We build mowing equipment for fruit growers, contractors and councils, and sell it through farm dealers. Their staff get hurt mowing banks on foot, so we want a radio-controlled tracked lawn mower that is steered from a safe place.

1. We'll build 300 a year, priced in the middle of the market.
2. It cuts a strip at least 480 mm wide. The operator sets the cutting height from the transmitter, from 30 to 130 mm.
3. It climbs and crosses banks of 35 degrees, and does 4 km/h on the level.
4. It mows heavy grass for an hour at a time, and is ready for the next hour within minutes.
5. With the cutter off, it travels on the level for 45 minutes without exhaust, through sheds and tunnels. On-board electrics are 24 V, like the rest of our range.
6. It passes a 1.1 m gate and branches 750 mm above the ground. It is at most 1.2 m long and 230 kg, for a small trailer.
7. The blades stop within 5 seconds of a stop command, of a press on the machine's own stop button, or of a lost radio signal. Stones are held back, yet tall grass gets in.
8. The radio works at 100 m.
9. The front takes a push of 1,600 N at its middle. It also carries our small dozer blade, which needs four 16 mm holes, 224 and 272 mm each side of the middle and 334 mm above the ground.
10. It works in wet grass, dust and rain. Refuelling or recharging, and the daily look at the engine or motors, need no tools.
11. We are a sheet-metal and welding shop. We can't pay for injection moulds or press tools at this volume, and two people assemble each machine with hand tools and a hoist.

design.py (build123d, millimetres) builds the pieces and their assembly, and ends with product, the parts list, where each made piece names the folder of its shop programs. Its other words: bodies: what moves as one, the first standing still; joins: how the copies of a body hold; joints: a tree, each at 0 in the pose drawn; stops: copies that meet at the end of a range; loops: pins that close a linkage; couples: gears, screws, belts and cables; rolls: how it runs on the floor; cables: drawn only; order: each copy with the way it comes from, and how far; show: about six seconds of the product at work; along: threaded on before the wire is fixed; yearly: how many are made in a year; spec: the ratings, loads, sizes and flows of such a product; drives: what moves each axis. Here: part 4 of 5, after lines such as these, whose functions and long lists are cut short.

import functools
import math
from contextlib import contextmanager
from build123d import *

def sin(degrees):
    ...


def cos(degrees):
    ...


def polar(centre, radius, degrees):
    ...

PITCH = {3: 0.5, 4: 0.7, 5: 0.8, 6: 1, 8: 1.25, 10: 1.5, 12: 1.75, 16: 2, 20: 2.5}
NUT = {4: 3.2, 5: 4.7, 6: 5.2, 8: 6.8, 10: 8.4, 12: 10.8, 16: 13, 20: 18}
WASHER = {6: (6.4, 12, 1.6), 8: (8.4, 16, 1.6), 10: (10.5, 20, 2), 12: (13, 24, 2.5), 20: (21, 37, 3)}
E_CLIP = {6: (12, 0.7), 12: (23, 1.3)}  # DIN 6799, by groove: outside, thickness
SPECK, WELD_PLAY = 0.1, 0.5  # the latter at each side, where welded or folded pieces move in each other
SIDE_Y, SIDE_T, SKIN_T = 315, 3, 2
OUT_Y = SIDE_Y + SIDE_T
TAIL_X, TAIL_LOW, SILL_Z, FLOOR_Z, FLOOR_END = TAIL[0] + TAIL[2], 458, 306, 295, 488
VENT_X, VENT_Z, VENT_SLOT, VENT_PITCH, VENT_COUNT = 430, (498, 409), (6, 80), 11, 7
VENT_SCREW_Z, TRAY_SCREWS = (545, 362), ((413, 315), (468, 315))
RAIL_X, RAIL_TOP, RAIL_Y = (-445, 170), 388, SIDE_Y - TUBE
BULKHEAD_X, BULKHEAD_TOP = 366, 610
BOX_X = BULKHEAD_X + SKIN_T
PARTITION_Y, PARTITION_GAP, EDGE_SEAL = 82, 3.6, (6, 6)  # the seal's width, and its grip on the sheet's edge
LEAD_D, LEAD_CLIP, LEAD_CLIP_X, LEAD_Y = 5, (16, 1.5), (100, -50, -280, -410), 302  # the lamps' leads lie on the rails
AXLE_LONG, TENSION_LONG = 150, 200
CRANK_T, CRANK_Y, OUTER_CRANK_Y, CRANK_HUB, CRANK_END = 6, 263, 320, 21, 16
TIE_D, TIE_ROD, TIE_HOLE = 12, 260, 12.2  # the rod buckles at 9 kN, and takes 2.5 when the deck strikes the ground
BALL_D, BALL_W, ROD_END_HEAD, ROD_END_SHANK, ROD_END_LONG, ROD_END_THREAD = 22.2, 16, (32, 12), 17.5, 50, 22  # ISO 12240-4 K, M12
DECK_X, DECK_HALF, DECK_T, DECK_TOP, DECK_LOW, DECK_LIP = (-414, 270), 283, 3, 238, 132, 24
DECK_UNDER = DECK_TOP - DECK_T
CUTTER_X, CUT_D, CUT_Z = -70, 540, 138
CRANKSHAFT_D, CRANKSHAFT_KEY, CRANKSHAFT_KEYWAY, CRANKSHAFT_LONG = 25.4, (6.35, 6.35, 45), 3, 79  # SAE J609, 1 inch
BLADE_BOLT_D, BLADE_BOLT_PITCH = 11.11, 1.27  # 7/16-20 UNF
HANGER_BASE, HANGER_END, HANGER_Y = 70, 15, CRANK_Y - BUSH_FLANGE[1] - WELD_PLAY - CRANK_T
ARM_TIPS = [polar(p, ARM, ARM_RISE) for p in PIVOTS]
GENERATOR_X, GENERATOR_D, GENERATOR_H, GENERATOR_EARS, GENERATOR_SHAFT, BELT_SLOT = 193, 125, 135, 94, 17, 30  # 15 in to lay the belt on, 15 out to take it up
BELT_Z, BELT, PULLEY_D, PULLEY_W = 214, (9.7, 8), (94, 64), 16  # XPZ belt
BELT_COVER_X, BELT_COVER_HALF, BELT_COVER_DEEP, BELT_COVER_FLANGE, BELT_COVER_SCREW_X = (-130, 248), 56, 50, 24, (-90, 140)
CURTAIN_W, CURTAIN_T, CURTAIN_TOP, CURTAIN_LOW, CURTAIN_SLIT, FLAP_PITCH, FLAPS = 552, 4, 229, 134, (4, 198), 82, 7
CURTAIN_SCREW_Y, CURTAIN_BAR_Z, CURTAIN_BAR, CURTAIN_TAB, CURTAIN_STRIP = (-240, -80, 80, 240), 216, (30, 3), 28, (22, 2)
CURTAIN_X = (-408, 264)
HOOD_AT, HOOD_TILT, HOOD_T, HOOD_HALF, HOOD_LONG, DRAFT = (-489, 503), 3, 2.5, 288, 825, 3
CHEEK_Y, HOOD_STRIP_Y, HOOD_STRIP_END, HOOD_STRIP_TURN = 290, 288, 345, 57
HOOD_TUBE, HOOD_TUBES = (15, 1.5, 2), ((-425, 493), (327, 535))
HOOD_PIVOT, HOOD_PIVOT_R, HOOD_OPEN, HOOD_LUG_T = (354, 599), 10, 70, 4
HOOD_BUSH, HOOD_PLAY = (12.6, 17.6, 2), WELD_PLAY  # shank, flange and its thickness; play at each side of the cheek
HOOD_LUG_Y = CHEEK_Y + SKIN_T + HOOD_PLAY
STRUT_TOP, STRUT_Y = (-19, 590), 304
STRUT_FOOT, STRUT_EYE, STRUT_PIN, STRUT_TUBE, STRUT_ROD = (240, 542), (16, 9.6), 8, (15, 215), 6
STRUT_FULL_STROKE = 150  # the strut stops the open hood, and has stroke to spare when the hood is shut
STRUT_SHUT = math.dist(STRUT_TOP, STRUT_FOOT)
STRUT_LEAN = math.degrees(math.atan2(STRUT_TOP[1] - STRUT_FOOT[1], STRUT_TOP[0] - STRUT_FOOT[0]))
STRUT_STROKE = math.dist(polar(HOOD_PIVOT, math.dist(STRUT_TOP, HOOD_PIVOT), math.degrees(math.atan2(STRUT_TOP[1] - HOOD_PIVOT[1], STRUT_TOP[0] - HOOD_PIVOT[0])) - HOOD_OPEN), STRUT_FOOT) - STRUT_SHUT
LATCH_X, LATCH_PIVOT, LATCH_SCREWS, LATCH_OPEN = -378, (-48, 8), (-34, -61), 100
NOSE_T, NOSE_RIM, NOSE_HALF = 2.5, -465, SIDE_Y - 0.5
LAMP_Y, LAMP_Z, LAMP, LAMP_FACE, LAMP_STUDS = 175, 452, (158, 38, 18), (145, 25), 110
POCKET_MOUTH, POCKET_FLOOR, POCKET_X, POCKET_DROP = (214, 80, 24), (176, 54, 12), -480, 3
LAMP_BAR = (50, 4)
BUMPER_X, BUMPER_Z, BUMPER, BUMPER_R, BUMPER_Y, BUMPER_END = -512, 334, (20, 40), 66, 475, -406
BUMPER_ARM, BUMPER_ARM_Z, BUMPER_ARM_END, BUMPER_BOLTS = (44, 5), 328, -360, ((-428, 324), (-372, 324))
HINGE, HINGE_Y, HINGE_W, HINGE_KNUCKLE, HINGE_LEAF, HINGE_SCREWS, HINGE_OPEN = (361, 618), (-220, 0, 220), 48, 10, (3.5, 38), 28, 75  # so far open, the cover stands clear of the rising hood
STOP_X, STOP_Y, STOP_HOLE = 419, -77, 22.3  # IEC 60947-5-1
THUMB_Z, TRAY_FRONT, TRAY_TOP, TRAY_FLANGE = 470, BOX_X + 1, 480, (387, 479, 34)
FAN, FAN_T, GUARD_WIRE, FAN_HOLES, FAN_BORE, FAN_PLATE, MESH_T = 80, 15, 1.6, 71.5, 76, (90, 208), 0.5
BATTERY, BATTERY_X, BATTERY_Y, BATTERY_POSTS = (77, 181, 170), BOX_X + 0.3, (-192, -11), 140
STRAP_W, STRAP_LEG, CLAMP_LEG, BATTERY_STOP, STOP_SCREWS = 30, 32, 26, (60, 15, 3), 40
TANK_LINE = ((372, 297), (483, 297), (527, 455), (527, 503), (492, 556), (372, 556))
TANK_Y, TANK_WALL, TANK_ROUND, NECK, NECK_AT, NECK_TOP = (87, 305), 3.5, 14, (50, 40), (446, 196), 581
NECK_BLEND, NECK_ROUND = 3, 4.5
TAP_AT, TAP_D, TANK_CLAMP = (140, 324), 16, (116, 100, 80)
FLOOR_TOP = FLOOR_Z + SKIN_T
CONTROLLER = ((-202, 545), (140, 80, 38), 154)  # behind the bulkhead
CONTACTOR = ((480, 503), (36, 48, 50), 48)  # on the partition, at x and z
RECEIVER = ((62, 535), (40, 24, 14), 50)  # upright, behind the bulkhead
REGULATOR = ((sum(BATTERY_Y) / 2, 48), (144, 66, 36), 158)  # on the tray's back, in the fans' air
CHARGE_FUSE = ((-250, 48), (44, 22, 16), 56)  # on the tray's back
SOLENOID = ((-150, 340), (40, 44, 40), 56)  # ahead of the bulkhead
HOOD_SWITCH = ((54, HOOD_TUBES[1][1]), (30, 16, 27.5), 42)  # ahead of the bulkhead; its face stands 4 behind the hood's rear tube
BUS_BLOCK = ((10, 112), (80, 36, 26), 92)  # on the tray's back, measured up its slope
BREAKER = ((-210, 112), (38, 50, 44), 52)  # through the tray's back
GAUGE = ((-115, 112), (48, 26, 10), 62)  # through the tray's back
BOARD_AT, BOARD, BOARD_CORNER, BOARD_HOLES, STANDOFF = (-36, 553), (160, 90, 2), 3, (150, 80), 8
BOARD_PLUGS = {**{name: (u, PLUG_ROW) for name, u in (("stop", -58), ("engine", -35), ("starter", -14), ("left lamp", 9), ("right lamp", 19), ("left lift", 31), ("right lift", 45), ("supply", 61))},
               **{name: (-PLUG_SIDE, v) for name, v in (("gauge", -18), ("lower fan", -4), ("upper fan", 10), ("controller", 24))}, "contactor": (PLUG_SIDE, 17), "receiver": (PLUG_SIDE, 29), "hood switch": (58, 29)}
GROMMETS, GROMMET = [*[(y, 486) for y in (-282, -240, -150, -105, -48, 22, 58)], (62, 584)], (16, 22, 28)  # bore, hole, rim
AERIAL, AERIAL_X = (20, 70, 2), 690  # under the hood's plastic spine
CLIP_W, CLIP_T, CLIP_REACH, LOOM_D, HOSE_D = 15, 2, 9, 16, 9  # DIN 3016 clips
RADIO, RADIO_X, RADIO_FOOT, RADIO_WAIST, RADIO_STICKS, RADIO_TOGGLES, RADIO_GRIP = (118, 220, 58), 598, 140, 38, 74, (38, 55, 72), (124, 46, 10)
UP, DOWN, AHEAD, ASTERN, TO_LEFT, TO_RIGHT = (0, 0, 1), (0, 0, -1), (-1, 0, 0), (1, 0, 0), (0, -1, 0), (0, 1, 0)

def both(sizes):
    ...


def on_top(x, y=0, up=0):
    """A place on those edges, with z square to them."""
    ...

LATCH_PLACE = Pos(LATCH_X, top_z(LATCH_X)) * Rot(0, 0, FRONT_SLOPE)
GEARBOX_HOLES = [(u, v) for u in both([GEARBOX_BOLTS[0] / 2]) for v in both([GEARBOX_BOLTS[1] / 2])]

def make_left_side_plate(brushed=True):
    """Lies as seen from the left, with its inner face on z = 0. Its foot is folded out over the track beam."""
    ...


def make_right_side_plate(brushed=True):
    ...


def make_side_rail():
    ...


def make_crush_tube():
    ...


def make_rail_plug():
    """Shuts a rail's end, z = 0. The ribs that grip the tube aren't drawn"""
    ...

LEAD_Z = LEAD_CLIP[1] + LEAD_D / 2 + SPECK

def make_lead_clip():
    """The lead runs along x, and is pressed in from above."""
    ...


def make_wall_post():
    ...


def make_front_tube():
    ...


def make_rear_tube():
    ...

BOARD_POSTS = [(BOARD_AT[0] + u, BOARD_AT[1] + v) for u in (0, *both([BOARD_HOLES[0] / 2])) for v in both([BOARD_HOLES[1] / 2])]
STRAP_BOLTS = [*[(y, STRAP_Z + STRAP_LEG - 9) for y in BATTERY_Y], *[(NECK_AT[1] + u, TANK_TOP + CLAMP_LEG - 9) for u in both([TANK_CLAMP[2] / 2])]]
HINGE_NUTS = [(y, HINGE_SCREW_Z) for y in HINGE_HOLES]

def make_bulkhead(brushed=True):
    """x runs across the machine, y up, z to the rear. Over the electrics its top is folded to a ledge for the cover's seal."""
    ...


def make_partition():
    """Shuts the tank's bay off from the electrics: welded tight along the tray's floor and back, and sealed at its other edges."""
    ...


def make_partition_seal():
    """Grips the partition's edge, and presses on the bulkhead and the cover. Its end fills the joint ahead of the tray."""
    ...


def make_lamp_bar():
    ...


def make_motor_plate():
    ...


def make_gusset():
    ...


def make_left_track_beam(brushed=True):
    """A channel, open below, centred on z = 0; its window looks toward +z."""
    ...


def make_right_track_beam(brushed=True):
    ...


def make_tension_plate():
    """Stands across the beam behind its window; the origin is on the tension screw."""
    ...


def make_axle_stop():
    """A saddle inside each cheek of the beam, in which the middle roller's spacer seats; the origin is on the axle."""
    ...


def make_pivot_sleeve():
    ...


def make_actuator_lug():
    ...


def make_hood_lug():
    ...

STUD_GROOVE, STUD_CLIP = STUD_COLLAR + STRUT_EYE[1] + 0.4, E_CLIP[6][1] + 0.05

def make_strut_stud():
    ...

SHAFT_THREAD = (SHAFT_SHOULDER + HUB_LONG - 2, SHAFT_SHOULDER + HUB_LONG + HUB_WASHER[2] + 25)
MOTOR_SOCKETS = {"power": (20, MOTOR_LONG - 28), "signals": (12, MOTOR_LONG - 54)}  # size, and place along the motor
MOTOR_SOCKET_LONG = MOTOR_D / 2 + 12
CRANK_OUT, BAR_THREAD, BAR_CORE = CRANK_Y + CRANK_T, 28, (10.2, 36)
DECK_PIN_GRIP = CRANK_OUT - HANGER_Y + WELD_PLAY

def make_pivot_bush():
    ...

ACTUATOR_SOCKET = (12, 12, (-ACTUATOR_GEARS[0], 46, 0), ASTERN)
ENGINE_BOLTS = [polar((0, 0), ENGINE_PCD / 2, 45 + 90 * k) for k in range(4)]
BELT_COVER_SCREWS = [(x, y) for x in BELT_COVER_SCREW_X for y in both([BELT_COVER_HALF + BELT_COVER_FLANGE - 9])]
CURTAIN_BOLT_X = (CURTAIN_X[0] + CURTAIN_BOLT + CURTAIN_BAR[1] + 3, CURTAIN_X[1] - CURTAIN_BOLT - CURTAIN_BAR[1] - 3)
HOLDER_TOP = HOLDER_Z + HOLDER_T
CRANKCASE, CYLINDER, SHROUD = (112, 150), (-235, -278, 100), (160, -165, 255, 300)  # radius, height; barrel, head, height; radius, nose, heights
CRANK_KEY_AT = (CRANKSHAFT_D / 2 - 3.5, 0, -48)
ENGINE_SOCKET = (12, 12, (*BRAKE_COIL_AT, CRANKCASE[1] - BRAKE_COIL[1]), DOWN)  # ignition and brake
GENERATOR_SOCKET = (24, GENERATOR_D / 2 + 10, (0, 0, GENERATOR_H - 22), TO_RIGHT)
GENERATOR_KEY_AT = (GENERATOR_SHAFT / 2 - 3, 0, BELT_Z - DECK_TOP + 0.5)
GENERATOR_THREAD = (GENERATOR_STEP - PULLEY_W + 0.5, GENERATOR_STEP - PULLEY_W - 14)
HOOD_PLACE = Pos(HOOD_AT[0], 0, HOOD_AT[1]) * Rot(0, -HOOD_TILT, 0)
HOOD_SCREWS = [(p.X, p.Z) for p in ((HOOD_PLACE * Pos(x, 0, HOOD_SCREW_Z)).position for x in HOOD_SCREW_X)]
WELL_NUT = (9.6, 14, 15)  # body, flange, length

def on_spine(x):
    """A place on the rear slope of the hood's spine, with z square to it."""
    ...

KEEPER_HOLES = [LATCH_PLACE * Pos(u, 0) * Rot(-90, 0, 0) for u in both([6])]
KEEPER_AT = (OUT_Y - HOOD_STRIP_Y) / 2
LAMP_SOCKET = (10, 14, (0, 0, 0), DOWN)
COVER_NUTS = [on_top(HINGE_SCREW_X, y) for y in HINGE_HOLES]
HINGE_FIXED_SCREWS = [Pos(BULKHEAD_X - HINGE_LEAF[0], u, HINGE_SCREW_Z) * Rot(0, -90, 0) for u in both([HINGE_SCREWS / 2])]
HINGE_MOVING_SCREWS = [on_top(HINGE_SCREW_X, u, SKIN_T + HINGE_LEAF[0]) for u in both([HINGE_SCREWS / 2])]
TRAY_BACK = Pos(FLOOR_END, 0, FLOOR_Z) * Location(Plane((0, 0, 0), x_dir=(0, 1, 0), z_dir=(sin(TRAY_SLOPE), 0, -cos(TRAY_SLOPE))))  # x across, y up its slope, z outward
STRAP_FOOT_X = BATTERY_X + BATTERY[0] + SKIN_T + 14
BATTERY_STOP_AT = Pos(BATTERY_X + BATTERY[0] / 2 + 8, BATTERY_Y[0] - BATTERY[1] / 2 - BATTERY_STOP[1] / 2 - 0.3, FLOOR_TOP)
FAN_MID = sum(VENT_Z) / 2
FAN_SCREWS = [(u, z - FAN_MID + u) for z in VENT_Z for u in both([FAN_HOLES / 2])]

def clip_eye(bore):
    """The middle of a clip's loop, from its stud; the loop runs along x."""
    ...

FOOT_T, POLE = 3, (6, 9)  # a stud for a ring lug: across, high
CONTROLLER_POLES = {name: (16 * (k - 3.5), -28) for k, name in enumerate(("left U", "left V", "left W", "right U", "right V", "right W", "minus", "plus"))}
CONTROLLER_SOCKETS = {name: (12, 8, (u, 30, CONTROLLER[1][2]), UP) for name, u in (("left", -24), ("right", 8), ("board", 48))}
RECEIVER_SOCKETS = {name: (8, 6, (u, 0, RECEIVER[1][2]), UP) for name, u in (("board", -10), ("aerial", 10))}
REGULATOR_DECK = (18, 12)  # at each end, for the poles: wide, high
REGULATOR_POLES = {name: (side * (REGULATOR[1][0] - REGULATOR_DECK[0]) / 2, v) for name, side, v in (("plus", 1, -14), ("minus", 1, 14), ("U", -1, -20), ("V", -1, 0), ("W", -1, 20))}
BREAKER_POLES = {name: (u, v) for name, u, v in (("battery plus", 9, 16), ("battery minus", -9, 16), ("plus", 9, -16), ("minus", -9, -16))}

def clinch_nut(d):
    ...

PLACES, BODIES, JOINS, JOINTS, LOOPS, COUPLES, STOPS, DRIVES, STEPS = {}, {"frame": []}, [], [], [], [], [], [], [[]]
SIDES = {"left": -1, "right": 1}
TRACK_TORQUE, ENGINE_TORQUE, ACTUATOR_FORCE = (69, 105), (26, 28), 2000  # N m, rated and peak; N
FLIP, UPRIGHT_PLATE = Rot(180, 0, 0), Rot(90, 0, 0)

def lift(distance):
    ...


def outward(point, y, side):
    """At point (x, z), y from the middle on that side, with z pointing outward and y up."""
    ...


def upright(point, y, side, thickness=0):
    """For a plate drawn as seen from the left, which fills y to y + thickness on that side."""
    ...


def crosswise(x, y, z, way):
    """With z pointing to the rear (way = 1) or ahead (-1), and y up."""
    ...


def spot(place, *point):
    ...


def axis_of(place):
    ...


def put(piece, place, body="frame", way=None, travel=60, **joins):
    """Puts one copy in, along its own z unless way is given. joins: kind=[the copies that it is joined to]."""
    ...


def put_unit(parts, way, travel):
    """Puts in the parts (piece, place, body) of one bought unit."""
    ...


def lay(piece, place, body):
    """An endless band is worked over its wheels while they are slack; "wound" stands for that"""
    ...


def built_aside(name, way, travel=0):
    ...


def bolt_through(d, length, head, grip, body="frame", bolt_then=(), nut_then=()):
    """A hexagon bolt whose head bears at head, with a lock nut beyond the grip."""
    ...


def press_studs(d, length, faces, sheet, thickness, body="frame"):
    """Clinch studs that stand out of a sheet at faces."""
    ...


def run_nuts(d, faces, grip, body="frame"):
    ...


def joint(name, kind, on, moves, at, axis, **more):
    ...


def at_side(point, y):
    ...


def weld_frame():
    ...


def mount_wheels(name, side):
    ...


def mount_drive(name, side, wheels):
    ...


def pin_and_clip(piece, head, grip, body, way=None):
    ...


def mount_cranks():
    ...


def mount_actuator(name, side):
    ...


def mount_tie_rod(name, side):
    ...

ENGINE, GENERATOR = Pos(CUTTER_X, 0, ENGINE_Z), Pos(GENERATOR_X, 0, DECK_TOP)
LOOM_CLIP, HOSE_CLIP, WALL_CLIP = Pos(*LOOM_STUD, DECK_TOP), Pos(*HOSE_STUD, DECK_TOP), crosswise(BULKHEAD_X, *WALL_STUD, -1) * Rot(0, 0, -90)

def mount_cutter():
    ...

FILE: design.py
def mount_deck():
    with built_aside("deck", DOWN, 520):
        deck = put("Deck", Pos(), "deck")
        cover_studs = [Pos(x, y, DECK_UNDER) * FLIP for x, y in BELT_COVER_SCREWS]
        press_studs(5, 12, [*cover_studs, LOOM_CLIP, HOSE_CLIP], deck, DECK_T, "deck")
        put("Engine plate", Pos(CUTTER_X, 0, DECK_TOP), "deck", weld=[deck])
        hangers = {(piece, side): put(piece, upright((tip[0], DECK_TOP), HANGER_Y, side, CRANK_T), "deck", UP, weld=[deck]) for piece, tip in zip(("Hanger", "Rear hanger"), ARM_TIPS) for side in SIDES.values()}
        for side in SIDES.values():
            put("Hanger bush", outward(ARM_TIPS[0], HANGER_Y + CRANK_T, side), "deck", press=[hangers["Hanger", side]])
        put("Loom clip", LOOM_CLIP, "deck")
        put("Hose clip", HOSE_CLIP, "deck")
        run_nuts(5, (LOOM_CLIP, HOSE_CLIP), CLIP_T, "deck")
        for x, bolt_x, way in zip(CURTAIN_X, CURTAIN_BOLT_X, (-1, 1)):
            face = crosswise(x, 0, CURTAIN_BAR_Z, way)
            with built_aside(f"{'front' if way < 0 else 'rear'} curtain", DOWN, 120):
                bar = put("Curtain bar", Pos(x, 0, CURTAIN_BAR_Z) * Rot(0, 0, 90 + 90 * way), "deck")
                studs = [face * Pos(y, 0) for y in CURTAIN_SCREW_Y]
                press_studs(5, 16, studs, bar, CURTAIN_BAR[1], "deck")
                put("Curtain", face, "deck")
                put("Curtain strip", face * lift(CURTAIN_T), "deck")
                run_nuts(5, studs, CURTAIN_T + CURTAIN_STRIP[1], "deck")
            for side in SIDES.values():
                seat = outward((bolt_x, CURTAIN_BAR_Z), DECK_HALF, side)
                put("Washer M8", seat, "deck", travel=10)
                bolt_through(8, 20, seat * lift(WASHER[8][2]), WASHER[8][2] + DECK_T + SPECK + CURTAIN_BAR[1], "deck")
        fixed = [(piece, ENGINE, "deck") for piece in ("Engine", "Engine shroud", "Air filter", "Muffler", "Starter motor")]
        engine, *_, crankshaft = put_unit([*fixed, ("Crankshaft", ENGINE, "cutter")], UP, 200)
        for u, v in ENGINE_BOLTS:
            put("Bolt M10x25", Pos(CUTTER_X + u, v, DECK_UNDER) * FLIP, "deck", travel=30)
        put("Cutter key", ENGINE * Pos(CRANK_KEY_AT), "cutter", ASTERN, 10)
        hub = put("Cutter hub", Pos(CUTTER_X, 0, HOLDER_TOP), "cutter", DOWN, 100)
        put_unit([("Generator", GENERATOR, "deck"), ("Generator rotor", GENERATOR, "generator")], UP, 100)
        for y in both([GENERATOR_EARS]):
            put("Bolt M8x25", GENERATOR * Pos(0, y, 10), "deck", travel=30)
            put("Washer M8", Pos(GENERATOR_X, y, DECK_UNDER) * FLIP, "deck", travel=15)
            put("Lock nut M8", Pos(GENERATOR_X, y, DECK_UNDER - WASHER[8][2]) * FLIP, "deck", travel=15)
        put("Generator key", GENERATOR * Pos(GENERATOR_KEY_AT), "generator", ASTERN, 10)
        pulley = put("Generator pulley", Pos(GENERATOR_X, 0, BELT_Z), "generator", DOWN)
        put("Pulley nut", Pos(GENERATOR_X, 0, BELT_Z - PULLEY_W / 2) * FLIP, "generator")
        belt = lay("Belt", lift(BELT_Z), "deck")
        cover = put("Belt cover", lift(DECK_UNDER), "deck", DOWN, 100)
        run_nuts(5, cover_studs, SKIN_T, "deck")
        put("Clean-out plug", Pos(GENERATOR_X, 0, DECK_UNDER - BELT_COVER_DEEP), "deck", DOWN, 10, snap=[cover])
        mount_cutter()
    joint("deck", "hinge", "front crank", "deck", at_side(ARM_TIPS[0], 0), TO_LEFT)
    for name, side in SIDES.items():
        for tip, body in zip(ARM_TIPS, ("front crank", f"{name} rear crank")):
            pin_and_clip("Deck pin", outward(tip, CRANK_OUT, side), DECK_PIN_GRIP, body)
        LOOPS.append({"between": ["deck", f"{name} rear crank"], "at": at_side(ARM_TIPS[1], side * CRANK_Y), "axis": TO_LEFT, "type": "slot", "along": ASTERN})
    # The generator's bolts slide in slots to tension the belt, and are drawn fixed
    joint("cutter", "hinge", "deck", "cutter", spot(ENGINE), DOWN)
    joint("generator", "hinge", "deck", "generator", spot(GENERATOR), DOWN)
    COUPLES.append({"follows": "generator", "drive": "cutter", "between": [pulley, hub], "belt": belt})
    DRIVES.append({"joint": "cutter", "by": [engine, crankshaft], "rated": ENGINE_TORQUE[0], "peak": ENGINE_TORQUE[1], "speed": 19200, "brake": True})  # 452 cc at 3200 rpm; the flywheel brake stops the blades in 2.3 s


BOARD_PLACE = crosswise(BOX_X + STANDOFF, *BOARD_AT, 1)
UNITS = {"Motor controller": (crosswise(BOX_X, *CONTROLLER[0], 1), CONTROLLER), "Contactor": (outward(CONTACTOR[0], -PARTITION_Y, -1), CONTACTOR),
         "Receiver": (crosswise(BOX_X, *RECEIVER[0], 1) * Rot(0, 0, 90), RECEIVER), "Starter solenoid": (crosswise(BULKHEAD_X, *SOLENOID[0], -1), SOLENOID), "Hood switch": (crosswise(BULKHEAD_X, *HOOD_SWITCH[0], -1), HOOD_SWITCH),
         **{name: (TRAY_BACK * Pos(*unit[0], -SKIN_T) * Rot(0, 180, 0), unit) for name, unit in (("Bus block", BUS_BLOCK), ("Regulator", REGULATOR), ("Charge fuse", CHARGE_FUSE))},
         "Breaker": (TRAY_BACK * Pos(*BREAKER[0]), BREAKER), "Battery gauge": (TRAY_BACK * Pos(*GAUGE[0]), GAUGE)}


def studs_of(*pieces):
    return [place * Pos(u, 0) for place, unit in map(UNITS.get, pieces) for u in both([unit[2] / 2])]


def fit_units(*pieces):
    for piece in pieces:
        put(piece, UNITS[piece][0])
        run_nuts(4, studs_of(piece), FOOT_T)


BULKHEAD_UNITS = ("Receiver", "Starter solenoid", "Motor controller", "Hood switch")


def press_bulkhead(bulkhead):
    """Its clinch parts go in before it is welded."""
    for y, z in STRAP_BOLTS:
        put("Clinch nut M6", crosswise(BULKHEAD_X, y, z, -1), press=[bulkhead])
    for y, z in HINGE_NUTS:
        put("Clinch nut M4", crosswise(BOX_X, y, z, 1), press=[bulkhead])
    for y, z in BOARD_POSTS:
        put("Standoff", crosswise(BULKHEAD_X, y, z, 1), way=AHEAD, press=[bulkhead])
    press_studs(4, 12, studs_of(*BULKHEAD_UNITS), bulkhead, SKIN_T)
    press_studs(5, 12, [WALL_CLIP], bulkhead, SKIN_T)


def fit_bulkhead():
    fit_units(*BULKHEAD_UNITS)
    put("Loom clip", WALL_CLIP)
    run_nuts(5, [WALL_CLIP], CLIP_T)
    put("Relay board", BOARD_PLACE)
    for y, z in BOARD_POSTS:
        put("Screw M3x6", crosswise(BOX_X + STANDOFF + BOARD[2], y, z, 1), travel=10)


def fit_vents():
    for name, side in SIDES.items():
        mesh = outward((VENT_X, FAN_MID), SIDE_Y, side) * Rot(0, 180, 0)
        inside = mesh * lift(MESH_T + SKIN_T)
        put("Vent mesh", mesh, travel=20)
        with built_aside(f"{name} vent", axis_of(mesh), 10):
            frame = put("Vent frame", mesh * lift(MESH_T))
            for z in VENT_SCREW_Z:
                put("Clinch nut M6", inside * Pos(0, z - FAN_MID), press=[frame])
            if side < 0:
                studs = [inside * Pos(u, v) for u, v in FAN_SCREWS]
                press_studs(4, 25, studs, frame, SKIN_T)
                for z in VENT_Z:
                    put("Fan", inside * Pos(0, z - FAN_MID))
                    put("Fan guard", inside * Pos(0, z - FAN_MID, FAN_T))
                run_nuts(4, studs, FAN_T + GUARD_WIRE)
        for z in VENT_SCREW_Z:
            put("Washer M6", outward((VENT_X, z), OUT_Y, side))
            put("Bolt M6x12", outward((VENT_X, z), OUT_Y + WASHER[6][2], side))


def fit_rear_box():
    with built_aside("tray", ASTERN, 220):
        tray = put("Tray", Pos())
        stop_studs = [BATTERY_STOP_AT * Pos(u, 0) for u in both([STOP_SCREWS / 2])]
        press_studs(4, 12, stop_studs + studs_of("Bus block", "Regulator", "Charge fuse", "Breaker", "Battery gauge"), tray, SKIN_T)
        for side in SIDES.values():
            for point in TRAY_SCREWS:
                put("Clinch nut M5", outward(point, SIDE_Y - 2 * SPECK - SKIN_T, side) * FLIP, press=[tray])
        put("Clinch nut M5", crosswise(TAIL_X - SKIN_T, 0, THUMB_Z, -1), press=[tray])
        for y in BATTERY_Y:
            put("Clinch nut M6", Pos(STRAP_FOOT_X, y, FLOOR_Z) * FLIP, press=[tray])
        with built_aside("partition", UP, 60):
            partition = put("Partition", upright((0, 0), PARTITION_Y, 1, SKIN_T), way=UP, weld=[tray])  # one unbroken seam
            press_studs(4, 12, studs_of("Contactor"), partition, SKIN_T)
        put("Partition seal", upright((0, 0), PARTITION_Y + SKIN_T / 2, 1), way=[(-15, 0, 15)], clamp=[partition])
        put("Battery stop", BATTERY_STOP_AT)
        run_nuts(4, stop_studs, BATTERY_STOP[2])
        fit_units("Bus block", "Regulator", "Charge fuse", "Contactor")
        for y in BATTERY_Y:
            put("Battery", Pos(BATTERY_X + BATTERY[0] / 2, y, FLOOR_TOP), travel=200)
            put("Battery strap", Pos(0, y), travel=200)
            put("Bolt M6x12", Pos(STRAP_FOOT_X, y, FLOOR_TOP + SKIN_T), travel=200)
        fit_units("Breaker", "Battery gauge")
    for side in SIDES.values():
        for point in TRAY_SCREWS:
            put("Screw M5x10", outward(point, OUT_Y, side))
    tank = put("Fuel tank", Pos(0, NECK_AT[1]), travel=330)
    put("Tank clamp", Pos(0, NECK_AT[1]), way=[(0, 0, NECK_BLEND + 1), (NECK_BLEND - 0.3, 0, 0), (0, 0, 80)])
    for y, z in STRAP_BOLTS:
        put("Bolt M6x12", crosswise(BOX_X + SKIN_T, y, z, 1), travel=200)
    put("Fuel tap", crosswise(TANK_LINE[0][0], *TAP_AT, -1), travel=25, snap=[tank])
    put("Fuel cap", Pos(*NECK_AT, NECK_TOP), snap=[tank])  # its plug is spread by half a turn


STOP = on_top(STOP_X, STOP_Y)


def mount_rear_cover():
    body = "rear cover"
    with built_aside(body, UP, 200):
        cover = put("Rear cover", Pos(), body)
        for place in COVER_NUTS:
            put("Clinch nut M4", place * FLIP, body, press=[cover])
        put("Stop disc", STOP * lift(SKIN_T), body)
        put("Stop button", STOP * lift(SKIN_T), body)
        put("Stop contacts", STOP, body, axis_of(STOP * FLIP))
        for y in HINGE_Y:
            fixed, leaf = put_unit([("Hinge", Pos(HINGE[0], y, HINGE[1]), "frame"), ("Hinge leaf", Pos(HINGE[0], y, HINGE[1]), body)], UP, 60)
            for place in HINGE_MOVING_SCREWS:
                put("Hinge screw", Pos(0, y) * place, body, travel=10)
    for y in HINGE_Y:
        for place in HINGE_FIXED_SCREWS:
            put("Hinge screw", Pos(0, y) * place, travel=10)
    thumb = crosswise(TAIL_X + SKIN_T, 0, THUMB_Z, 1)
    put("Thumb screw", thumb, "thumb screw")
    joint("thumb screw", "screw", "frame", "thumb screw", spot(thumb), ASTERN, pitch=PITCH[5], range=[0, 5400], comes_out=True)
    joint(body, "hinge", "frame", body, at_side(HINGE, 0), TO_LEFT, range=[0, HINGE_OPEN], after={"thumb screw": 5400}, holds_by=[leaf, fixed])  # the three hinges hold 6 N m, and the cover weighs on them with 3
    STOPS.append({"joint": body, "at": HINGE_OPEN, "between": [leaf, fixed]})


LAMPS = [crosswise(POCKET_X, y, LAMP_Z, -1) for y in both([LAMP_Y])]


def mount_front():
    with built_aside("bumper", AHEAD, 200):
        bumper = put("Bumper", lift(BUMPER_Z))
        for side in SIDES.values():
            put("Bumper arm", upright((0, 0), OUT_Y, side, BUMPER_ARM[1]), way=ASTERN, weld=[bumper])
    for side in SIDES.values():
        for point in BUMPER_BOLTS:
            bolt_through(8, 60, outward(point, OUT_Y + BUMPER_ARM[1], side), OUT_Y + BUMPER_ARM[1] - RAIL_Y, nut_then=[(NOSE_RIM - point[0], 0, 0), (0, 0, -150)])
    put("Nose", Pos(), way=AHEAD)
    for lamp in LAMPS:
        put_unit([("Lamp", lamp, "frame"), ("Lamp reflector", lamp, "frame")], AHEAD, 50)
        for u in both([LAMP_STUDS / 2]):
            put("Lock nut M5", lamp * Pos(u, 0, -NOSE_T - LAMP_BAR[1]) * FLIP, travel=12)


AERIAL_PLACE = on_spine(AERIAL_X) * lift(-HOOD_T) * FLIP


def mount_hood():
    latches = {name: upright((0, 0), OUT_Y, side) * LATCH_PLACE * Rot(0, 90 + 90 * side, 0) for name, side in SIDES.items()}
    for name, side in SIDES.items():
        foot, top = upright(STRUT_FOOT, STRUT_Y, side) * Rot(0, 0, STRUT_LEAN), upright(STRUT_TOP, STRUT_Y, side) * Rot(0, 0, STRUT_LEAN + 180)
        tube, piston = put_unit([("Strut tube", top, f"{name} strut"), ("Strut rod", foot, f"{name} strut rod")], (0, -side, 0), 40)  # rod down, so that its seal stays oiled
        put("E-clip 6", outward(STRUT_FOOT, SIDE_Y - STUD_GROOVE - E_CLIP[6][1], side) * Rot(0, 0, -90), way=UP, travel=20, snap=[f"Strut stud-{1 + (side > 0)}"])
        joint(f"{name} strut swing", "hinge", "frame", f"{name} strut rod", spot(foot), TO_LEFT)
        joint(f"{name} strut", "slide", f"{name} strut rod", f"{name} strut", spot(foot), (cos(STRUT_LEAN), 0, sin(STRUT_LEAN)))
        LOOPS.append({"between": [f"{name} strut", "hood"], "at": spot(top), "axis": TO_LEFT})
    with built_aside("hood", UP, 250):
        cheeks = [put("Hood cheek", upright((0, 0), CHEEK_Y, -1, SKIN_T), "hood")]
        tubes = [put("Hood tube", outward(point, CHEEK_Y, -1) * FLIP, "hood", weld=cheeks) for point in HOOD_TUBES]
        cheeks.append(put("Hood cheek", upright((0, 0), CHEEK_Y, 1, SKIN_T), "hood", (0, 1, 0), weld=tubes))
        for cheek, (name, side) in zip(cheeks, SIDES.items()):
            put("Strut boss", outward(STRUT_TOP, CHEEK_Y + SKIN_T, side), "hood", weld=[cheek])
            middle = upright((0, 0), OUT_Y - KEEPER_AT, side)
            with built_aside(f"{name} strip", UP, 60):
                strip = put("Hood strip", middle, "hood", UP, weld=[cheek])
                for place in KEEPER_HOLES:
                    put("Clinch nut M4", middle * place * FLIP, "hood", travel=10, press=[strip])
        with built_aside("hood panel", (cos(HOOD_TILT), 0, sin(HOOD_TILT)), 900):
            panel = put("Hood panel", HOOD_PLACE, "hood")
            put("Aerial", AERIAL_PLACE, "hood", travel=10, glue=[panel])
            for side in SIDES.values():
                for point in HOOD_SCREWS:
                    put("Well nut", outward(point, CHEEK_Y, side), "hood", snap=[panel])
        for name, side in SIDES.items():
            for point in HOOD_SCREWS:
                put("Screw M5x20", outward(point, CHEEK_Y + SKIN_T, side), "hood")
            put("Latch keeper", latches[name], "hood", UP)
            for u in both([6]):
                put("Screw M4x8", latches[name] * Pos(u, SKIN_T + 1.5, -KEEPER_AT) * Rot(-90, 0, 0), "hood")
    for name, side in SIDES.items():
        put("Hood bush", outward(HOOD_PIVOT, HOOD_LUG_Y, side), way=(0, -side, 0), travel=10)
        put("Lock nut M8", outward(HOOD_PIVOT, HOOD_LUG_Y + HOOD_LUG_T, side), way=UP)
        put("Bolt M8x20", outward(HOOD_PIVOT, CHEEK_Y - HOOD_PLAY - HOOD_BUSH[2], side) * FLIP, travel=22)
        put("Shoulder screw", outward(STRUT_TOP, STRUT_Y + 5, side), "hood")
        latch, body = latches[name], f"{name} latch"
        _, lever = put_unit([("Latch base", latch, "frame"), ("Latch lever", latch, body)], [(0, 0, 1), (0, side * 30, 0)], 0)
        for v in LATCH_SCREWS:
            put("Screw M4x8", latch * Pos(0, v, 1.5))
        joint(body, "hinge", "frame", body, spot(latch, 0, *LATCH_PIVOT), list(latch.x_axis.direction), range=[0, LATCH_OPEN], holds_by=[lever, f"Latch keeper-{1 + (side > 0)}"])  # its springs hold it past centre
    joint("hood", "hinge", "frame", "hood", at_side(HOOD_PIVOT, 0), (0, 1, 0), range=[0, HOOD_OPEN], after={"left latch": LATCH_OPEN, "right latch": LATCH_OPEN}, holds_by=[piston, tube])
    STOPS.append({"joint": "hood", "at": HOOD_OPEN, "between": [piston, tube]})


def lay_transmitter():
    place = on_spine(RADIO_X)
    parts = [("Transmitter", place), ("Transmitter top", place), ("Transmitter controls", place), ("Transmitter grip", place), ("Transmitter grip", place * Rot(0, 0, 180))]
    put_unit([(*part, "transmitter") for part in parts], UP, 100)
    joint("transmitter", "slide", "hood", "transmitter", spot(place), axis_of(place), range=[0, 150], loose=True)


def assemble():
    weld_frame()
    fit_bulkhead()
    fit_vents()
    mount_cranks()
    for name, side in SIDES.items():
        mount_drive(name, side, mount_wheels(name, side))
    mount_deck()
    for name, side in SIDES.items():
        mount_actuator(name, side)
        mount_tie_rod(name, side)
    fit_rear_box()
    mount_rear_cover()
    mount_front()
    mount_hood()
    lay_transmitter()


assemble()

BLACK, ZINC, STEEL, ALLOY, RUBBER, GLOSS = "#17181a paint", "zinc steel", "mild steel S235", "aluminium", "#33363b rubber", "#1c1f24 plastic"


def made(material, finish, *names, **more):
    return {name: {"folder": name.lower().replace(" ", "_"), "material": material, "finish": finish, **more} for name in names}


def bought(what, material, finish, **more):
    return {"bought": what, "material": material, "finish": finish, **more}


def thread(male, d, start, end, pitch=None):
    return {"male": male, "d": d, "pitch": pitch or PITCH[d], "from": list(start), "to": list(end)}


GEARMOTOR = "brushless gear motor 24 V 900 W 3500 rpm, 30:1, with Hall sensors, winding thermistor and spring brake"
PETROL_ENGINE = "petrol engine, a four-stroke motor of 452 cc with vertical shaft, 24 V starter, automatic choke, fuel pump and a spring-applied flywheel brake of 10 N m with 24 V release, governed to 3200 rpm"
ALTERNATOR, LINEAR_ACTUATOR = "permanent-magnet generator 28 V 1500 W", "linear actuator 24 V 2000 N, stroke 50, with limit switches"
BEARING = "deep-groove ball bearing 6005-2RS, sealed"
GAS_STRUT, ROD_END, BUTT_HINGE, TOGGLE_LATCH = f"gas spring 6/15, stroke {STRUT_FULL_STROKE}, {STRUT_SHUT + STRUT_STROKE:.0f} extended, 120 N", "rod end SI12 T/K", f"torque hinge 48, 2 N m, with a stop at {HINGE_OPEN} degrees", "toggle latch with sprung loop"
WORK_LAMP, STOP_BUTTON, TRANSMITTER = "LED work lamp 24 V 18 W, IP67", "emergency stop button 22 mm, 1 NC + 1 NO, 10 A", "radio transmitter 2.4 GHz"

PIECES = {
    **made(STEEL, BLACK, "Left side plate", "Right side plate", "Side rail", "Wall post", "Front tube", "Rear tube", "Bulkhead", "Partition", "Lamp bar", "Motor plate", "Gusset", "Left track beam", "Right track beam",
           "Tension plate", "Axle stop", "Pivot sleeve", "Crush tube", "Actuator lug", "Hood lug", "Strut stud", "Front crank", "Rear crank", "Outer crank", "Cross bar", "Deck", "Engine plate", "Hanger", "Rear hanger", "Belt cover",
           "Curtain bar", "Curtain strip", "Hood strip", "Hood cheek", "Hood tube", "Strut boss", "Bumper arm", "Rear cover", "Tray", "Vent frame", "Battery strap", "Battery stop", "Tank clamp"),
    **made("structural steel S355", BLACK, "Sprocket", "Blade holder", "Idler fork", "Bumper"),
    **made("ductile iron", ZINC, "Roller", "Idler"),
    **made(STEEL, ZINC, "Roller tube", "Roller spacer", "Idler tube", "Idler spacer", "Rod eye spacer"),
    **made(STEEL, BLACK, "Crank spacer"),
    **made("steel C45", ZINC, "Sprocket hub", "Front pivot pin", "Deck pin", "Cutter hub", "Generator pulley", "Cutter washer", "Hood bush", "Rod eye bush", "Actuator bush"),
    **made("steel C45", "blackened steel", "Blade", "Rear pivot pin"),
    **made("case-hardening steel 16MnCr5", "blackened steel", "Blade bush"),
    **made("aluminium 6061-T6", ALLOY, "Rod eye"),
    **made("ASA", GLOSS, "Hood panel", "Nose"),
    **made("HDPE", "black plastic", "Fuel tank"),
    **made("rubber EPDM", "black rubber", "Curtain"),
    **made("FR4", "green", "Relay board"),
    "Track": bought("rubber track 160 x 67 x 34 with steel cords and cores", "rubber", RUBBER, grams=9000),
    "Gearbox": bought(GEARMOTOR, ALLOY, BLACK, grams=2600, threads=[thread(False, 8, (u, v, 0), (u, v, -18)) for u, v in GEARBOX_HOLES]),
    "Gearbox shaft": bought(GEARMOTOR, "steel", "steel", grams=1200, threads=[thread(True, 16, (0, 0, SHAFT_THREAD[0]), (0, 0, SHAFT_THREAD[1]))]),
    "Drive motor": bought(GEARMOTOR, ALLOY, BLACK, grams=3400),
    "Motor brake": bought(GEARMOTOR, "steel", ALLOY, grams=600),
    "Sprocket key": bought("parallel key DIN 6885 A 8 x 7 x 36", "steel", "steel"),
    "Hub washer": bought("heavy washer DIN 7349 17 x 40 x 6", "steel", ZINC),
    "Castle nut": bought("castle nut DIN 935 M16", "steel", ZINC, threads=[thread(False, 16, (0, 0, 0), (0, 0, NUT[16]))]),
    "Split pin": bought("split pin ISO 1234 4 x 32", "steel", ZINC, set=True),
    "Axle bolt": bought("hexagon bolt ISO 4014 M20 x 150, 8.8", "steel", ZINC, threads=[thread(True, 20, (0, 0, 46 - AXLE_LONG), (0, 0, -AXLE_LONG))]),
    "Bearing inner ring": bought(BEARING, "steel", "steel", grams=28),
    "Bearing outer ring": bought(BEARING, "steel", "steel", grams=52),
    "Pivot bush": bought("flanged plain bush ISO 3547 16 x 18 x 17", "bronze", "bronze"),
    "Hanger bush": bought("flanged plain bush 16 x 18 x 6", "bronze", "bronze"),
    "Actuator": bought(LINEAR_ACTUATOR, ALLOY, ALLOY, grams=950),
    "Actuator rod": bought(LINEAR_ACTUATOR, "stainless steel", "chrome", grams=170),
    "Rod end": bought(ROD_END, "steel", "blackened steel", threads=[thread(False, TIE_D, (ROD_END_LONG, 0, 0), (ROD_END_LONG - ROD_END_THREAD, 0, 0))]),
    "Rod end ball": bought(ROD_END, "steel", "chrome"),
    "Tie rod": {"bought": f"ROD M{TIE_D}x{TIE_ROD}", "finish": "blackened steel"},
    "Engine": bought(PETROL_ENGINE, ALLOY, "#55585c paint", grams=16400, threads=[thread(False, 10, (u, v, 0), (u, v, 24)) for u, v in ENGINE_BOLTS]),
    "Crankshaft": bought(PETROL_ENGINE, "steel", "steel", grams=7500, threads=[thread(False, BLADE_BOLT_D, (0, 0, -CRANKSHAFT_LONG), (0, 0, 36 - CRANKSHAFT_LONG), BLADE_BOLT_PITCH)]),
    "Engine shroud": bought(PETROL_ENGINE, "PP", "black plastic", grams=1200),
    "Air filter": bought(PETROL_ENGINE, "PP", "black plastic", grams=500),
    "Muffler": bought(PETROL_ENGINE, "steel", "#70757c paint", grams=1500),
    "Starter motor": bought(PETROL_ENGINE, "steel", "blackened steel", grams=1500),
    "Cutter key": bought("parallel key 1/4 x 1/4 x 1 3/4 inch", "steel", "steel"),
    "Cutter bolt": bought("hexagon bolt 7/16-20 UNF x 1 1/2, grade 8", "steel", ZINC, threads=[thread(True, BLADE_BOLT_D, (0, 0, 0), (0, 0, -38), BLADE_BOLT_PITCH)]),
    "Generator": bought(ALTERNATOR, ALLOY, ALLOY, grams=2800),
    "Generator rotor": bought(ALTERNATOR, "steel", "steel", grams=1500, threads=[thread(True, 16, *[(0, 0, z) for z in GENERATOR_THREAD])]),
    "Generator key": bought("parallel key DIN 6885 A 5 x 5 x 14", "steel", "steel"),
    "Pulley nut": bought("hexagon nut DIN 934 M16", "steel", ZINC, threads=[thread(False, 16, (0, 0, 0), (0, 0, NUT[16]))]),
    "Belt": bought("cogged V-belt XPZ 762", "rubber", "black rubber"),
    "Well nut": bought("rubber well nut M5", "rubber", "black rubber", threads=[thread(False, 5, (0, 0, -9), (0, 0, -WELL_NUT[2]))]),
    "Shoulder screw": bought("shoulder screw ISO 7379 8 x 10, M6", "steel", ZINC, threads=[thread(True, 6, (0, 0, -10), (0, 0, -21))]),
    "Strut tube": bought(GAS_STRUT, "steel", BLACK, grams=90),
    "Strut rod": bought(GAS_STRUT, "steel", "chrome", grams=55),
    "Latch base": bought(TOGGLE_LATCH, "stainless steel", "stainless steel"),
    "Latch lever": bought(TOGGLE_LATCH, "stainless steel", "stainless steel"),
    "Latch keeper": bought("keeper for a toggle latch", "stainless steel", "stainless steel"),
    "Hinge": bought(BUTT_HINGE, "zinc", BLACK),
    "Hinge leaf": bought(BUTT_HINGE, "zinc", BLACK),
    "Thumb screw": bought("knurled screw DIN 653 M5 x 10 with a nylon locking patch", "steel", "blackened steel", threads=[thread(True, 5, (0, 0, 0), (0, 0, -10))]),
    "Lamp": bought(WORK_LAMP, ALLOY, BLACK, grams=170, threads=[thread(True, 5, (u, 0, 0), (u, 0, -14)) for u in both([LAMP_STUDS / 2])]),
    "Lamp reflector": bought(WORK_LAMP, "PC", "#f2f2ee plastic", grams=20),
    "Vent mesh": bought("woven stainless mesh 0.5, cut to size", "stainless steel", "blackened steel", grams=15),
    "Fan": bought("fan 80 x 80 x 15, 24 V 3 W, IP55", "PBT", "black plastic", grams=60),
    "Fan guard": bought("wire finger guard for a fan of 80", "steel", "chrome"),
    "Cover seal": bought("self-adhesive EPDM foam strip 8 x 5", "foam", "black rubber"),
    "Partition seal": bought("edge clip for 2 mm sheet, with a petrol-proof NBR sponge seal of 5", "foam", "black rubber", grams=25),
    "Clean-out plug": bought("blind grommet for a 50 hole", "rubber", "black rubber"),
    "Rail plug": bought("ribbed tube plug 80 x 40", "HDPE", "black plastic"),
    "Lead clip": bought("self-adhesive cable clip for a lead of 5", "PA6", "black plastic"),
    "Loom clip": bought("rubber-lined P-clip DIN 3016, 16 x 15", "steel", ZINC, grams=10),
    "Hose clip": bought("rubber-lined P-clip DIN 3016, 9 x 15", "steel", ZINC, grams=8),
    "Battery": bought("sealed lead-acid battery 12 V 24 Ah", "ABS", "#1f5a55 plastic", grams=6800),
    "Fuel cap": bought("expanding fuel cap with roll-over vent, for a 40 neck", "rubber NBR", "black plastic", grams=45),  # a PA6 cap whose bar spreads an NBR plug
    "Fuel tap": bought("push-in fuel tap with filter and NBR bush", "rubber NBR", "black plastic", grams=25),  # an acetal tap in an NBR bush
    "Grommet": bought("membrane grommet 16 for a 22 hole, IP54", "rubber", "black rubber"),
    "Motor controller": bought("dual brushless motor controller 24 V, 2 x 70 A limit, with brake outputs and thermistor inputs, potted to IP65", ALLOY, "black anodised aluminium", grams=600),
    "Contactor": bought("sealed contactor 24 V coil, 200 A", "PBT", "black plastic", grams=200),
    "Starter solenoid": bought("starter solenoid 24 V, 150 A", "steel", "brass", grams=180),
    "Hood switch": bought("inductive switch 24 V, range 8 on steel, IP67", "PBT", "black plastic", grams=40),
    "Bus block": bought("two-pole distribution block 200 A with fused ways of 80 A and 20 A", "PA6", "white plastic", grams=160),
    "Receiver": bought("radio receiver 2.4 GHz, 5 V, serial output, fail-safe", "ABS", "black plastic", grams=25),
    "Aerial": bought("self-adhesive flat aerial 2.4 GHz with a coaxial lead, IP67", "ABS", "black plastic", grams=10),
    "Regulator": bought("MOSFET rectifier and series charge regulator 28 V 55 A, 97 % efficient, potted", ALLOY, ALLOY, grams=600),
    "Charge fuse": bought("fuse holder with a bolted fuse of 70 A", "PA6", "black plastic", grams=60),
    "Breaker": bought("two-pole circuit breaker and main switch 24 V 125 A", "PBT", "#d8d8d4 plastic", grams=200),
    "Battery gauge": bought("battery gauge 24 V 0.3 W", "ABS", "black plastic", grams=30),
    "Stop button": bought(STOP_BUTTON, "PA6", "#e03a34 plastic", grams=35, threads=[thread(True, 22, (0, 0, 0), (0, 0, -16), 1)]),
    "Stop contacts": bought(STOP_BUTTON, "PA6", "black plastic", grams=40, threads=[thread(False, 22, (0, 0, 0), (0, 0, -16), 1)]),
    "Stop disc": bought("legend plate 60 for a 22 mm stop button", "ABS", "#ecdf5a plastic"),
    "Transmitter": bought(TRANSMITTER, "ABS", "black plastic", grams=450),
    "Transmitter top": bought(TRANSMITTER, "ABS", "#2fd6cc plastic", grams=120),
    "Transmitter controls": bought(TRANSMITTER, "ABS", "#3a3d42 plastic", grams=130),
    "Transmitter grip": bought(TRANSMITTER, ALLOY, "#3a3d46 paint", grams=40),
    **{name: {"bought": f"{standard} {name.rpartition(' ')[2]}", "finish": ZINC} for name in PLACES
       for start, standard in (("Bolt M", "ISO4017"), ("Lock nut M", "ISO10511"), ("Nut M", "ISO4032"), ("Washer M", "ISO7089"), ("Screw M", "ISO7045"), ("Clinch nut M", "CLINCH"), ("Stud M", "STUD"), ("E-clip", "DIN6799"))
       if name.startswith(start)},
    "Hub bolt": {"bought": "ISO4017 M10x20", "finish": "blackened steel"},
    "Tension screw": {"bought": f"ISO4017 M12x{TENSION_LONG}", "finish": ZINC},
    "Cap screw M12x80": {"bought": "ISO4762 M12x80", "finish": "blackened steel"},
    "Hinge screw": {"bought": "ISO10642 M4x8", "finish": "blackened steel"},
    "Standoff": {"bought": f"STANDOFF M3x{STANDOFF + SKIN_T}"},
}

RED, DARK, PLUG_HIGH, PHASE_SPREAD = "red rubber", "black rubber", 20, 4.2  # the plugs and lugs at the leads' ends aren't drawn


def end(place, point, way, body="frame"):
    """Where a cable meets a unit: point and the way out of it are in the unit's axes."""
    return body, spot(place, *point), Vector(spot(place, *way)) - place.position


def course(*points):
    """Body, place and way at each point. One that brings no way is passed in a smooth curve, and one that brings no body is on the frame."""
    points = [p if isinstance(p[0], str) else ("frame", p) for p in points]
    line = [Vector(p[1]) for p in points]
    ways = [Vector(p[2]) if p[2:] else (line[k] - line[k - 1]).normalized() + (line[k + 1] - line[k]).normalized() for k, p in enumerate(points)]
    return [(p[0], at, way.normalized()) for p, at, way in zip(points, line, [*ways[:-1], -ways[-1]])]


def cable(d, finish, *points):
    return {"d": d, "finish": finish, "through": [[body, [round(v, 1) for v in at], [round(v, 3) for v in way]] for body, at, way in course(*points)]}


def loom(spread, twist, cores, *points):
    """Cores (d, finish, first points, last points) that are tied round one course through points."""
    ends = [("frame", sum((Vector(p[1] if isinstance(p[0], str) else p) for p in own), Vector()) / len(cores), UP) for own in ([core[2][-1] for core in cores], [core[3][0] for core in cores])]
    before, across, ties = Vector(UP), Vector(AHEAD), []
    for body, at, way in course(ends[0], *points, ends[1])[1:-1]:
        before, across = way, across - (before + way) * (across.dot(way) / (1 + before.dot(way)))
        ties.append([(body, at + across.rotate(Axis((0, 0, 0), way), twist + 360 * k / len(cores)) * spread, way) for k in range(len(cores))])
    return [cable(d, finish, *first, *own, *last) for (d, finish, first, last), own in zip(cores, zip(*ties))]


def ring_lug(place, point, turn, rise):
    """A ring lug on a stud: it points so many degrees round the stud, and is cranked up by rise."""
    return end(place, point, (cos(turn) * cos(rise), sin(turn) * cos(rise), sin(rise)))


def stud(piece, u, turn, rise=0):
    place, (_, (_, _, deep), _) = UNITS[piece]
    return ring_lug(place, (u, 0, deep + POLE[1] / 2), turn, rise)


def controller(pole, turn, rise=0):
    return ring_lug(UNITS["Motor controller"][0], (*CONTROLLER_POLES[pole], CONTROLLER[1][2] + POLE[1] / 2), turn, rise)


def regulator(pole, turn, rise=0):
    return ring_lug(UNITS["Regulator"][0], (*REGULATOR_POLES[pole], REGULATOR_DECK[1] + POLE[1] / 2), turn, rise)


def breaker(pole, turn, rise=0):
    return ring_lug(UNITS["Breaker"][0], (*BREAKER_POLES[pole], -BREAKER[1][2] - POLE[1] / 2), turn, -rise)


def post(battery, pole, turn, rise=0):
    return ring_lug(PLACES["Battery"][battery], (15, pole * BATTERY_POSTS / 2, BATTERY[2] + 6), turn, rise)


def top_of(piece, u):
    """A clamp terminal in a unit's upper side."""
    place, (_, (_, high, deep), _) = UNITS[piece]
    return end(place, (u, high / 2, deep / 2), TO_RIGHT)

def plugged(place, socket_at, body="frame", core=None):
    """At the mouth of a socket; core is the angle of one of its three pins."""
    size, long, start, way = socket_at
    mouth = Plane(Vector(start) + Vector(way) * long, z_dir=way)
    return end(place, mouth.from_local_coords((0, 0) if core is None else polar((0, 0), size / 5, core)), way, body)


def motor(side, which, core=None):
    size, along = MOTOR_SOCKETS[which]
    return plugged(PLACES["Drive motor"][side > 0], (size, MOTOR_SOCKET_LONG, (0, 0, along), TO_LEFT), core=core)


def board(name):
    return [end(BOARD_PLACE, (*BOARD_PLUGS[name], BOARD[2] + z), UP) for z in (0, PLUG_HIGH)]


def grommet(k, dy=0, dz=0):
    """From the rear box to the engine bay."""
    return "frame", (BULKHEAD_X + SKIN_T / 2, GROMMETS[k][0] + dy, GROMMETS[k][1] + dz), AHEAD


def through_clip(place, bore, body, way, dy=0, dz=0):
    """Straight through a clip's loop, along its x (way = 1) or against it."""
    _, y, z = clip_eye(bore)
    return [end(place, (way * x, y + dy, z + dz), (way, 0, 0), body) for x in (-CLIP_W / 2, CLIP_W / 2)]


def on_rail(side):
    return [("frame", (x, side * LEAD_Y, RAIL_TOP + LEAD_Z), AHEAD) for x in LEAD_CLIP_X]


def on_crankcase(turn, z):
    return end(ENGINE * Rot(0, 0, turn), (CRANKCASE[0], 0, z), ASTERN, "deck")


def fan(k):
    return end(PLACES["Fan"][k], (2 - FAN / 2, 10, FAN_T), UP)


def side_cores(name, side, to_actuator, to_rail, to_lamp):
    actuator = plugged(PLACES["Actuator"][side > 0], ACTUATOR_SOCKET, f"{name} actuator")
    return [(LEAD_D, DARK, board(f"{name} lift"), [*to_actuator, actuator]), (LEAD_D, DARK, board(f"{name} lamp"), [*to_rail, *on_rail(side), *to_lamp, plugged(LAMPS[side > 0], LAMP_SOCKET)])]


# Rails
#   24 V battery: two 12 V 24 Ah in series, through the two-pole breaker (125 A) to the bus block, on leads of 16 mm2.
#   28 V charge, 55 A: generator (3 x 10 mm2), regulator, fuse of 70 A, and two leads of 10 mm2 to the battery's side of the breaker. So the open breaker leaves the bus dead, and that stops the engine.
#   24 V drive: bus block, contactor, motor controller, on 16 mm2; 2 x 44 A rated, and held to 2 x 70 A.
#   24 V auxiliary: bus block (fuse of 20 A), 2 x 2.5 mm2, relay board; 11 A at most. 5 V, 60 mA: made on the board, for its processor and the receiver.
#   24 V RUN, 3 A at most: fuse of 5 A on the board, the stop button's NC contact, and relay K6, which holds itself. After a stop or a loss of the radio it stays off until the transmitter resets it. K6's coil is fed through the hood switch, and the board's tilt sensor drops it too.
# Loads
#   Track motors: motor controller, 3 x 6 mm2 each, and a cable of 8 cores for Hall sensors, thermistor and brake.
#   Lift actuators (2 x 3 A; their limit switches are inside): relays K7, K1 and K2, and a fuse of 5 A each. Lamps (2 x 0.75 A): K3, fuse of 3 A. Fans and gauge: always on, fuse of 2 A.
#   Starter (70 A): bus block (fuse of 80 A), solenoid, and back by the engine's earth lead, on 10 mm2; the solenoid's coil: RUN and K4.
#   Contactor's coil: RUN. Release of the engine's brake: RUN and K5, which has two poles and a coil fed from RUN. Ignition: earthed by K5 unless it is pulled in, and by the stop button's NO contact.
#   Travel setting: K6 stays in and K5 drops, so the engine is stopped and braked while the tracks are live.
#   Receiver and the motor controller's input: a socket each on the board. Aerial: a coaxial lead from the receiver.
CABLES = [
    # Batteries, breaker and drive supply
    cable(8, RED, post(0, 1, 90), post(1, -1, -90)),
    cable(8, RED, post(1, 1, -43, 16), (460, 16, 478), (489, -61, 460), (482, -150, 443), breaker("battery plus", 14)),
    cable(8, DARK, post(0, -1, 17, 8), (451, -250, 470), (469, -235, 453), breaker("battery minus", 129, 22)),
    cable(8, RED, breaker("plus", 5), (474, -110, 407), stud("Bus block", 30, -5, 8)),
    cable(8, DARK, breaker("minus", -28, 9), (457, -180, 387), (453, -70, 389), (467, -15, 400), stud("Bus block", -10, -28, 25)),
    cable(8, RED, stud("Bus block", 10, 107, 11), (490, 13, 454), stud("Contactor", 10, -90, 16)),
    cable(8, RED, stud("Contactor", -10, 66, 59), (470, -49, 526), (436, -110, 532), controller("plus", 29, 32)),
    cable(8, DARK, stud("Bus block", -30, 64, 8), (501, 3, 461), (494, -67, 496), (450, -133, 514), controller("minus", -2, 58)),
    # Charging; the generator's loop, like the engine's, is long enough for the deck at its lowest
    *loom(PHASE_SPREAD, -18, [(7, DARK, [regulator(pole, 89, 35)], [plugged(GENERATOR, GENERATOR_SOCKET, "deck", -166 - 120 * k)]) for k, pole in enumerate("UVW")], (471, -40, 401), (460, -48, 460),
          (434, -51, 484), grommet(4), (319, -25, 454), (308, 47, 378), (278, 123, 345), ("deck", (220, 127, 344))),
    cable(7, RED, regulator("plus", 11, 5), stud("Charge fuse", -15, -169)),
    cable(7, RED, stud("Charge fuse", 15, 71, 4), (490, -273, 415), (487, -250, 445), (482, -224, 446), breaker("battery plus", 137, 1)),
    cable(7, DARK, regulator("minus", -8, 21), (468, -211, 370), (465, -227, 395), breaker("battery minus", -113, 7)),
    # Track motors
    *loom(PHASE_SPREAD, -125, [*[(5.5, DARK, [controller(f"left {pole}", -18, 30)], [motor(-1, "power", 6 - 120 * k)]) for k, pole in enumerate("UVW")],
          (6, DARK, [plugged(UNITS["Motor controller"][0], CONTROLLER_SOCKETS["left"]), (444, -221, 555)], [(245, -153, 365), motor(-1, "signals")])], (435, -175, 495), (419, -131, 484), grommet(3),
          (316, -92, 438), (279, -111, 369)),
    *loom(PHASE_SPREAD, 91, [*[(5.5, DARK, [controller(f"right {pole}", 45, 68)], [motor(1, "power", -121 - 120 * k)]) for k, pole in enumerate("UVW")],
          (6, DARK, [plugged(UNITS["Motor controller"][0], CONTROLLER_SOCKETS["right"]), (444, -177, 563)], [(242, 155, 368), motor(1, "signals")])], (478, -131, 540), (462, -35, 507), (416, 9, 492),
          grommet(5), (315, 32, 450), (270, 85, 373)),
    # Starter, engine's earth, and ignition and brake
    cable(7, RED, top_of("Bus block", 30), (512, -56, 468), (461, -136, 470), grommet(2, 3, -2), (325, -145, 458), (313, -141, 389), stud("Starter solenoid", -12, 87, 14)),
    cable(4, DARK, *board("starter"), (427, -99, 505), (396, -145, 492), grommet(2, -3, 3), (335, -153, 459), top_of("Starter solenoid", 0)),
    cable(7, RED, stud("Starter solenoid", 12, 40, 23), (283, -210, 373), (215, -242, 370), (176, -220, 303), ("deck", (145, -177, 255)), *through_clip(LOOM_CLIP, LOOM_D, "deck", -1, -3.6, -1.5),
          ("deck", (48, -184, 254)), ("deck", (-5, -212, 292)), end(ENGINE, (45, -180, 70), TO_LEFT, "deck")),
    cable(7, DARK, top_of("Bus block", -30), (519, 5, 477), (510, -119, 493), (448, -215, 489), grommet(1, 3, -2), (341, -231, 466), *through_clip(WALL_CLIP, LOOM_D, "frame", 1, 3.6, -1.5),
          (334, -214, 292), (243, -209, 345), (204, -195, 343), (170, -175, 299), ("deck", (138, -161, 255)), *through_clip(LOOM_CLIP, LOOM_D, "deck", -1, 3.6, -1.5), ("deck", (59, -147, 257)),
          ("deck", (34, -111, 287)), on_crankcase(-45, 55)),
    cable(5, DARK, *board("engine"), (435, -132, 510), (394, -230, 494), grommet(1, -3, 3), (333, -230, 467), *through_clip(WALL_CLIP, LOOM_D, "frame", 1, 0, 4.6), (328, -213, 306), (253, -228, 351),
          (198, -209, 363), (167, -186, 308), ("deck", (141, -169, 263)), *through_clip(LOOM_CLIP, LOOM_D, "deck", -1, 0, 4.6), ("deck", (60, -136, 268)), ("deck", (47, -70, 289)),
          plugged(ENGINE, ENGINE_SOCKET, "deck")),
    # Actuators and lamps
    *loom(LEAD_D / 2 + SPECK, -54, side_cores("left", -1, [(102, -285, 479)], [(153, -293, 434)], [(-448, -276, 408), (-428, -205, 448)]), (455, -48, 512), (481, -180, 523), (429, -271, 498), grommet(0),
          (319, -269, 498), (257, -245, 522), (194, -250, 513)),
    *loom(LEAD_D / 2 + SPECK, 27, side_cores("right", 1, [(96, 306, 460)], [(163, 297, 434)], [(-449, 278, 423), (-444, 185, 449)]), (455, 37, 551), (428, 74, 519), grommet(6), (329, 77, 490),
          (300, 192, 513), (265, 232, 530), (193, 262, 498)),
    # Within the box; the stop button's lead has a loop for the open cover
    cable(8, DARK, *board("supply"), (445, 19, 509), (501, 9, 476), top_of("Bus block", 0)),
    cable(6, DARK, *board("stop"), (445, -106, 526), (491, -100, 556), (497, -57, 553), (452, -46, 526), ("rear cover", (420, -67, 535)), end(STOP, (0, 0, -42), DOWN, "rear cover")),
    cable(4, DARK, *board("contactor"), (452, 46, 563), top_of("Contactor", 0)),
    cable(3, DARK, *board("gauge"), (456, -113, 507), (485, -115, 435), end(UNITS["Battery gauge"][0], (0, 0, -GAUGE[1][2]), DOWN)),
    cable(3, DARK, *board("upper fan"), (441, -158, 558), (465, -256, 522), fan(0)),
    cable(3, DARK, *board("lower fan"), (443, -149, 551), (477, -243, 506), (470, -274, 433), fan(1)),
    cable(3, DARK, *board("controller"), (432, -132, 577), plugged(UNITS["Motor controller"][0], CONTROLLER_SOCKETS["board"])),
    cable(3, DARK, *board("receiver"), (423, 51, 554), plugged(UNITS["Receiver"][0], RECEIVER_SOCKETS["board"])),
    # Hood switch
    cable(3, DARK, *board("hood switch"), (420, 44, 592), grommet(7, 4, 3), top_of("Hood switch", -8)),
    # Aerial, with a bow at the hood's pivot
    cable(3, DARK, plugged(UNITS["Receiver"][0], RECEIVER_SOCKETS["aerial"]), (405, 63, 565), grommet(7), (337, 39, 577), ("hood", (315, 15, 581)), ("hood", (269, -1, 605)),
          end(AERIAL_PLACE, (AERIAL[0] / 2, 0, 2 * AERIAL[2]), ASTERN, "hood")),
    # Fuel hose; the spring clip at each end isn't drawn
    cable(HOSE_D, DARK, end(crosswise(TANK_LINE[0][0], *TAP_AT, -1), (0, 0, 44), UP), (272, 158, 331), (189, 235, 371), (92, 185, 325), ("deck", (10, 191, 254)),
          *through_clip(HOSE_CLIP, HOSE_D, "deck", -1), ("deck", (-114, 184, 258)), ("deck", (-167, 126, 311)), end(ENGINE, (-173, 85, 100), ASTERN, "deck")),
]


def copies(piece, shape):
    return [place * shape for place in PLACES[piece]]


if __name__ == "__main__":
    assembly = Compound(children=[
        *copies("Left side plate", make_left_side_plate()),  # Left side plate
        *copies("Side rail", make_side_rail()),  # Side rail
        *copies("Pivot sleeve", make_pivot_sleeve()),  # Pivot sleeve
        *copies("Crush tube", make_crush_tube()),  # Crush tube
        *copies("Wall post", make_wall_post()),  # Wall post
        *copies("Actuator lug", make_actuator_lug()),  # Actuator lug
        *copies("Strut stud", make_strut_stud()),  # Strut stud
        *copies("Motor plate", make_motor_plate()),  # Motor plate
        *copies("Left track beam", make_left_track_beam()),  # Left track beam
        *copies("Tension plate", make_tension_plate()),  # Tension plate
        *copies("Axle stop", make_axle_stop()),  # Axle stop
        *copies("Gusset", make_gusset()),  # Gusset
        *copies("Front tube", make_front_tube()),  # Front tube
        *copies("Rear tube", make_rear_tube()),  # Rear tube
        *copies("Bulkhead", make_bulkhead()),  # Bulkhead
        *copies("Lamp bar", make_lamp_bar()),  # Lamp bar
        *copies("Right side plate", make_right_side_plate()),  # Right side plate
        *copies("Right track beam", make_right_track_beam()),  # Right track beam
        *copies("Partition", make_partition()),  # Partition
        *copies("Partition seal", make_partition_seal()),  # Partition seal
        *copies("Hood lug", make_hood_lug()),  # Hood lug
        *copies("Pivot bush", make_pivot_bush()),  # Pivot bush
        *copies("Rail plug", make_rail_plug()),  # Rail plug
        *copies("Lead clip", make_lead_clip()),  # Lead clip
        *copies("Clinch nut M4", clinch_nut(4)),  # Clinch nut M4
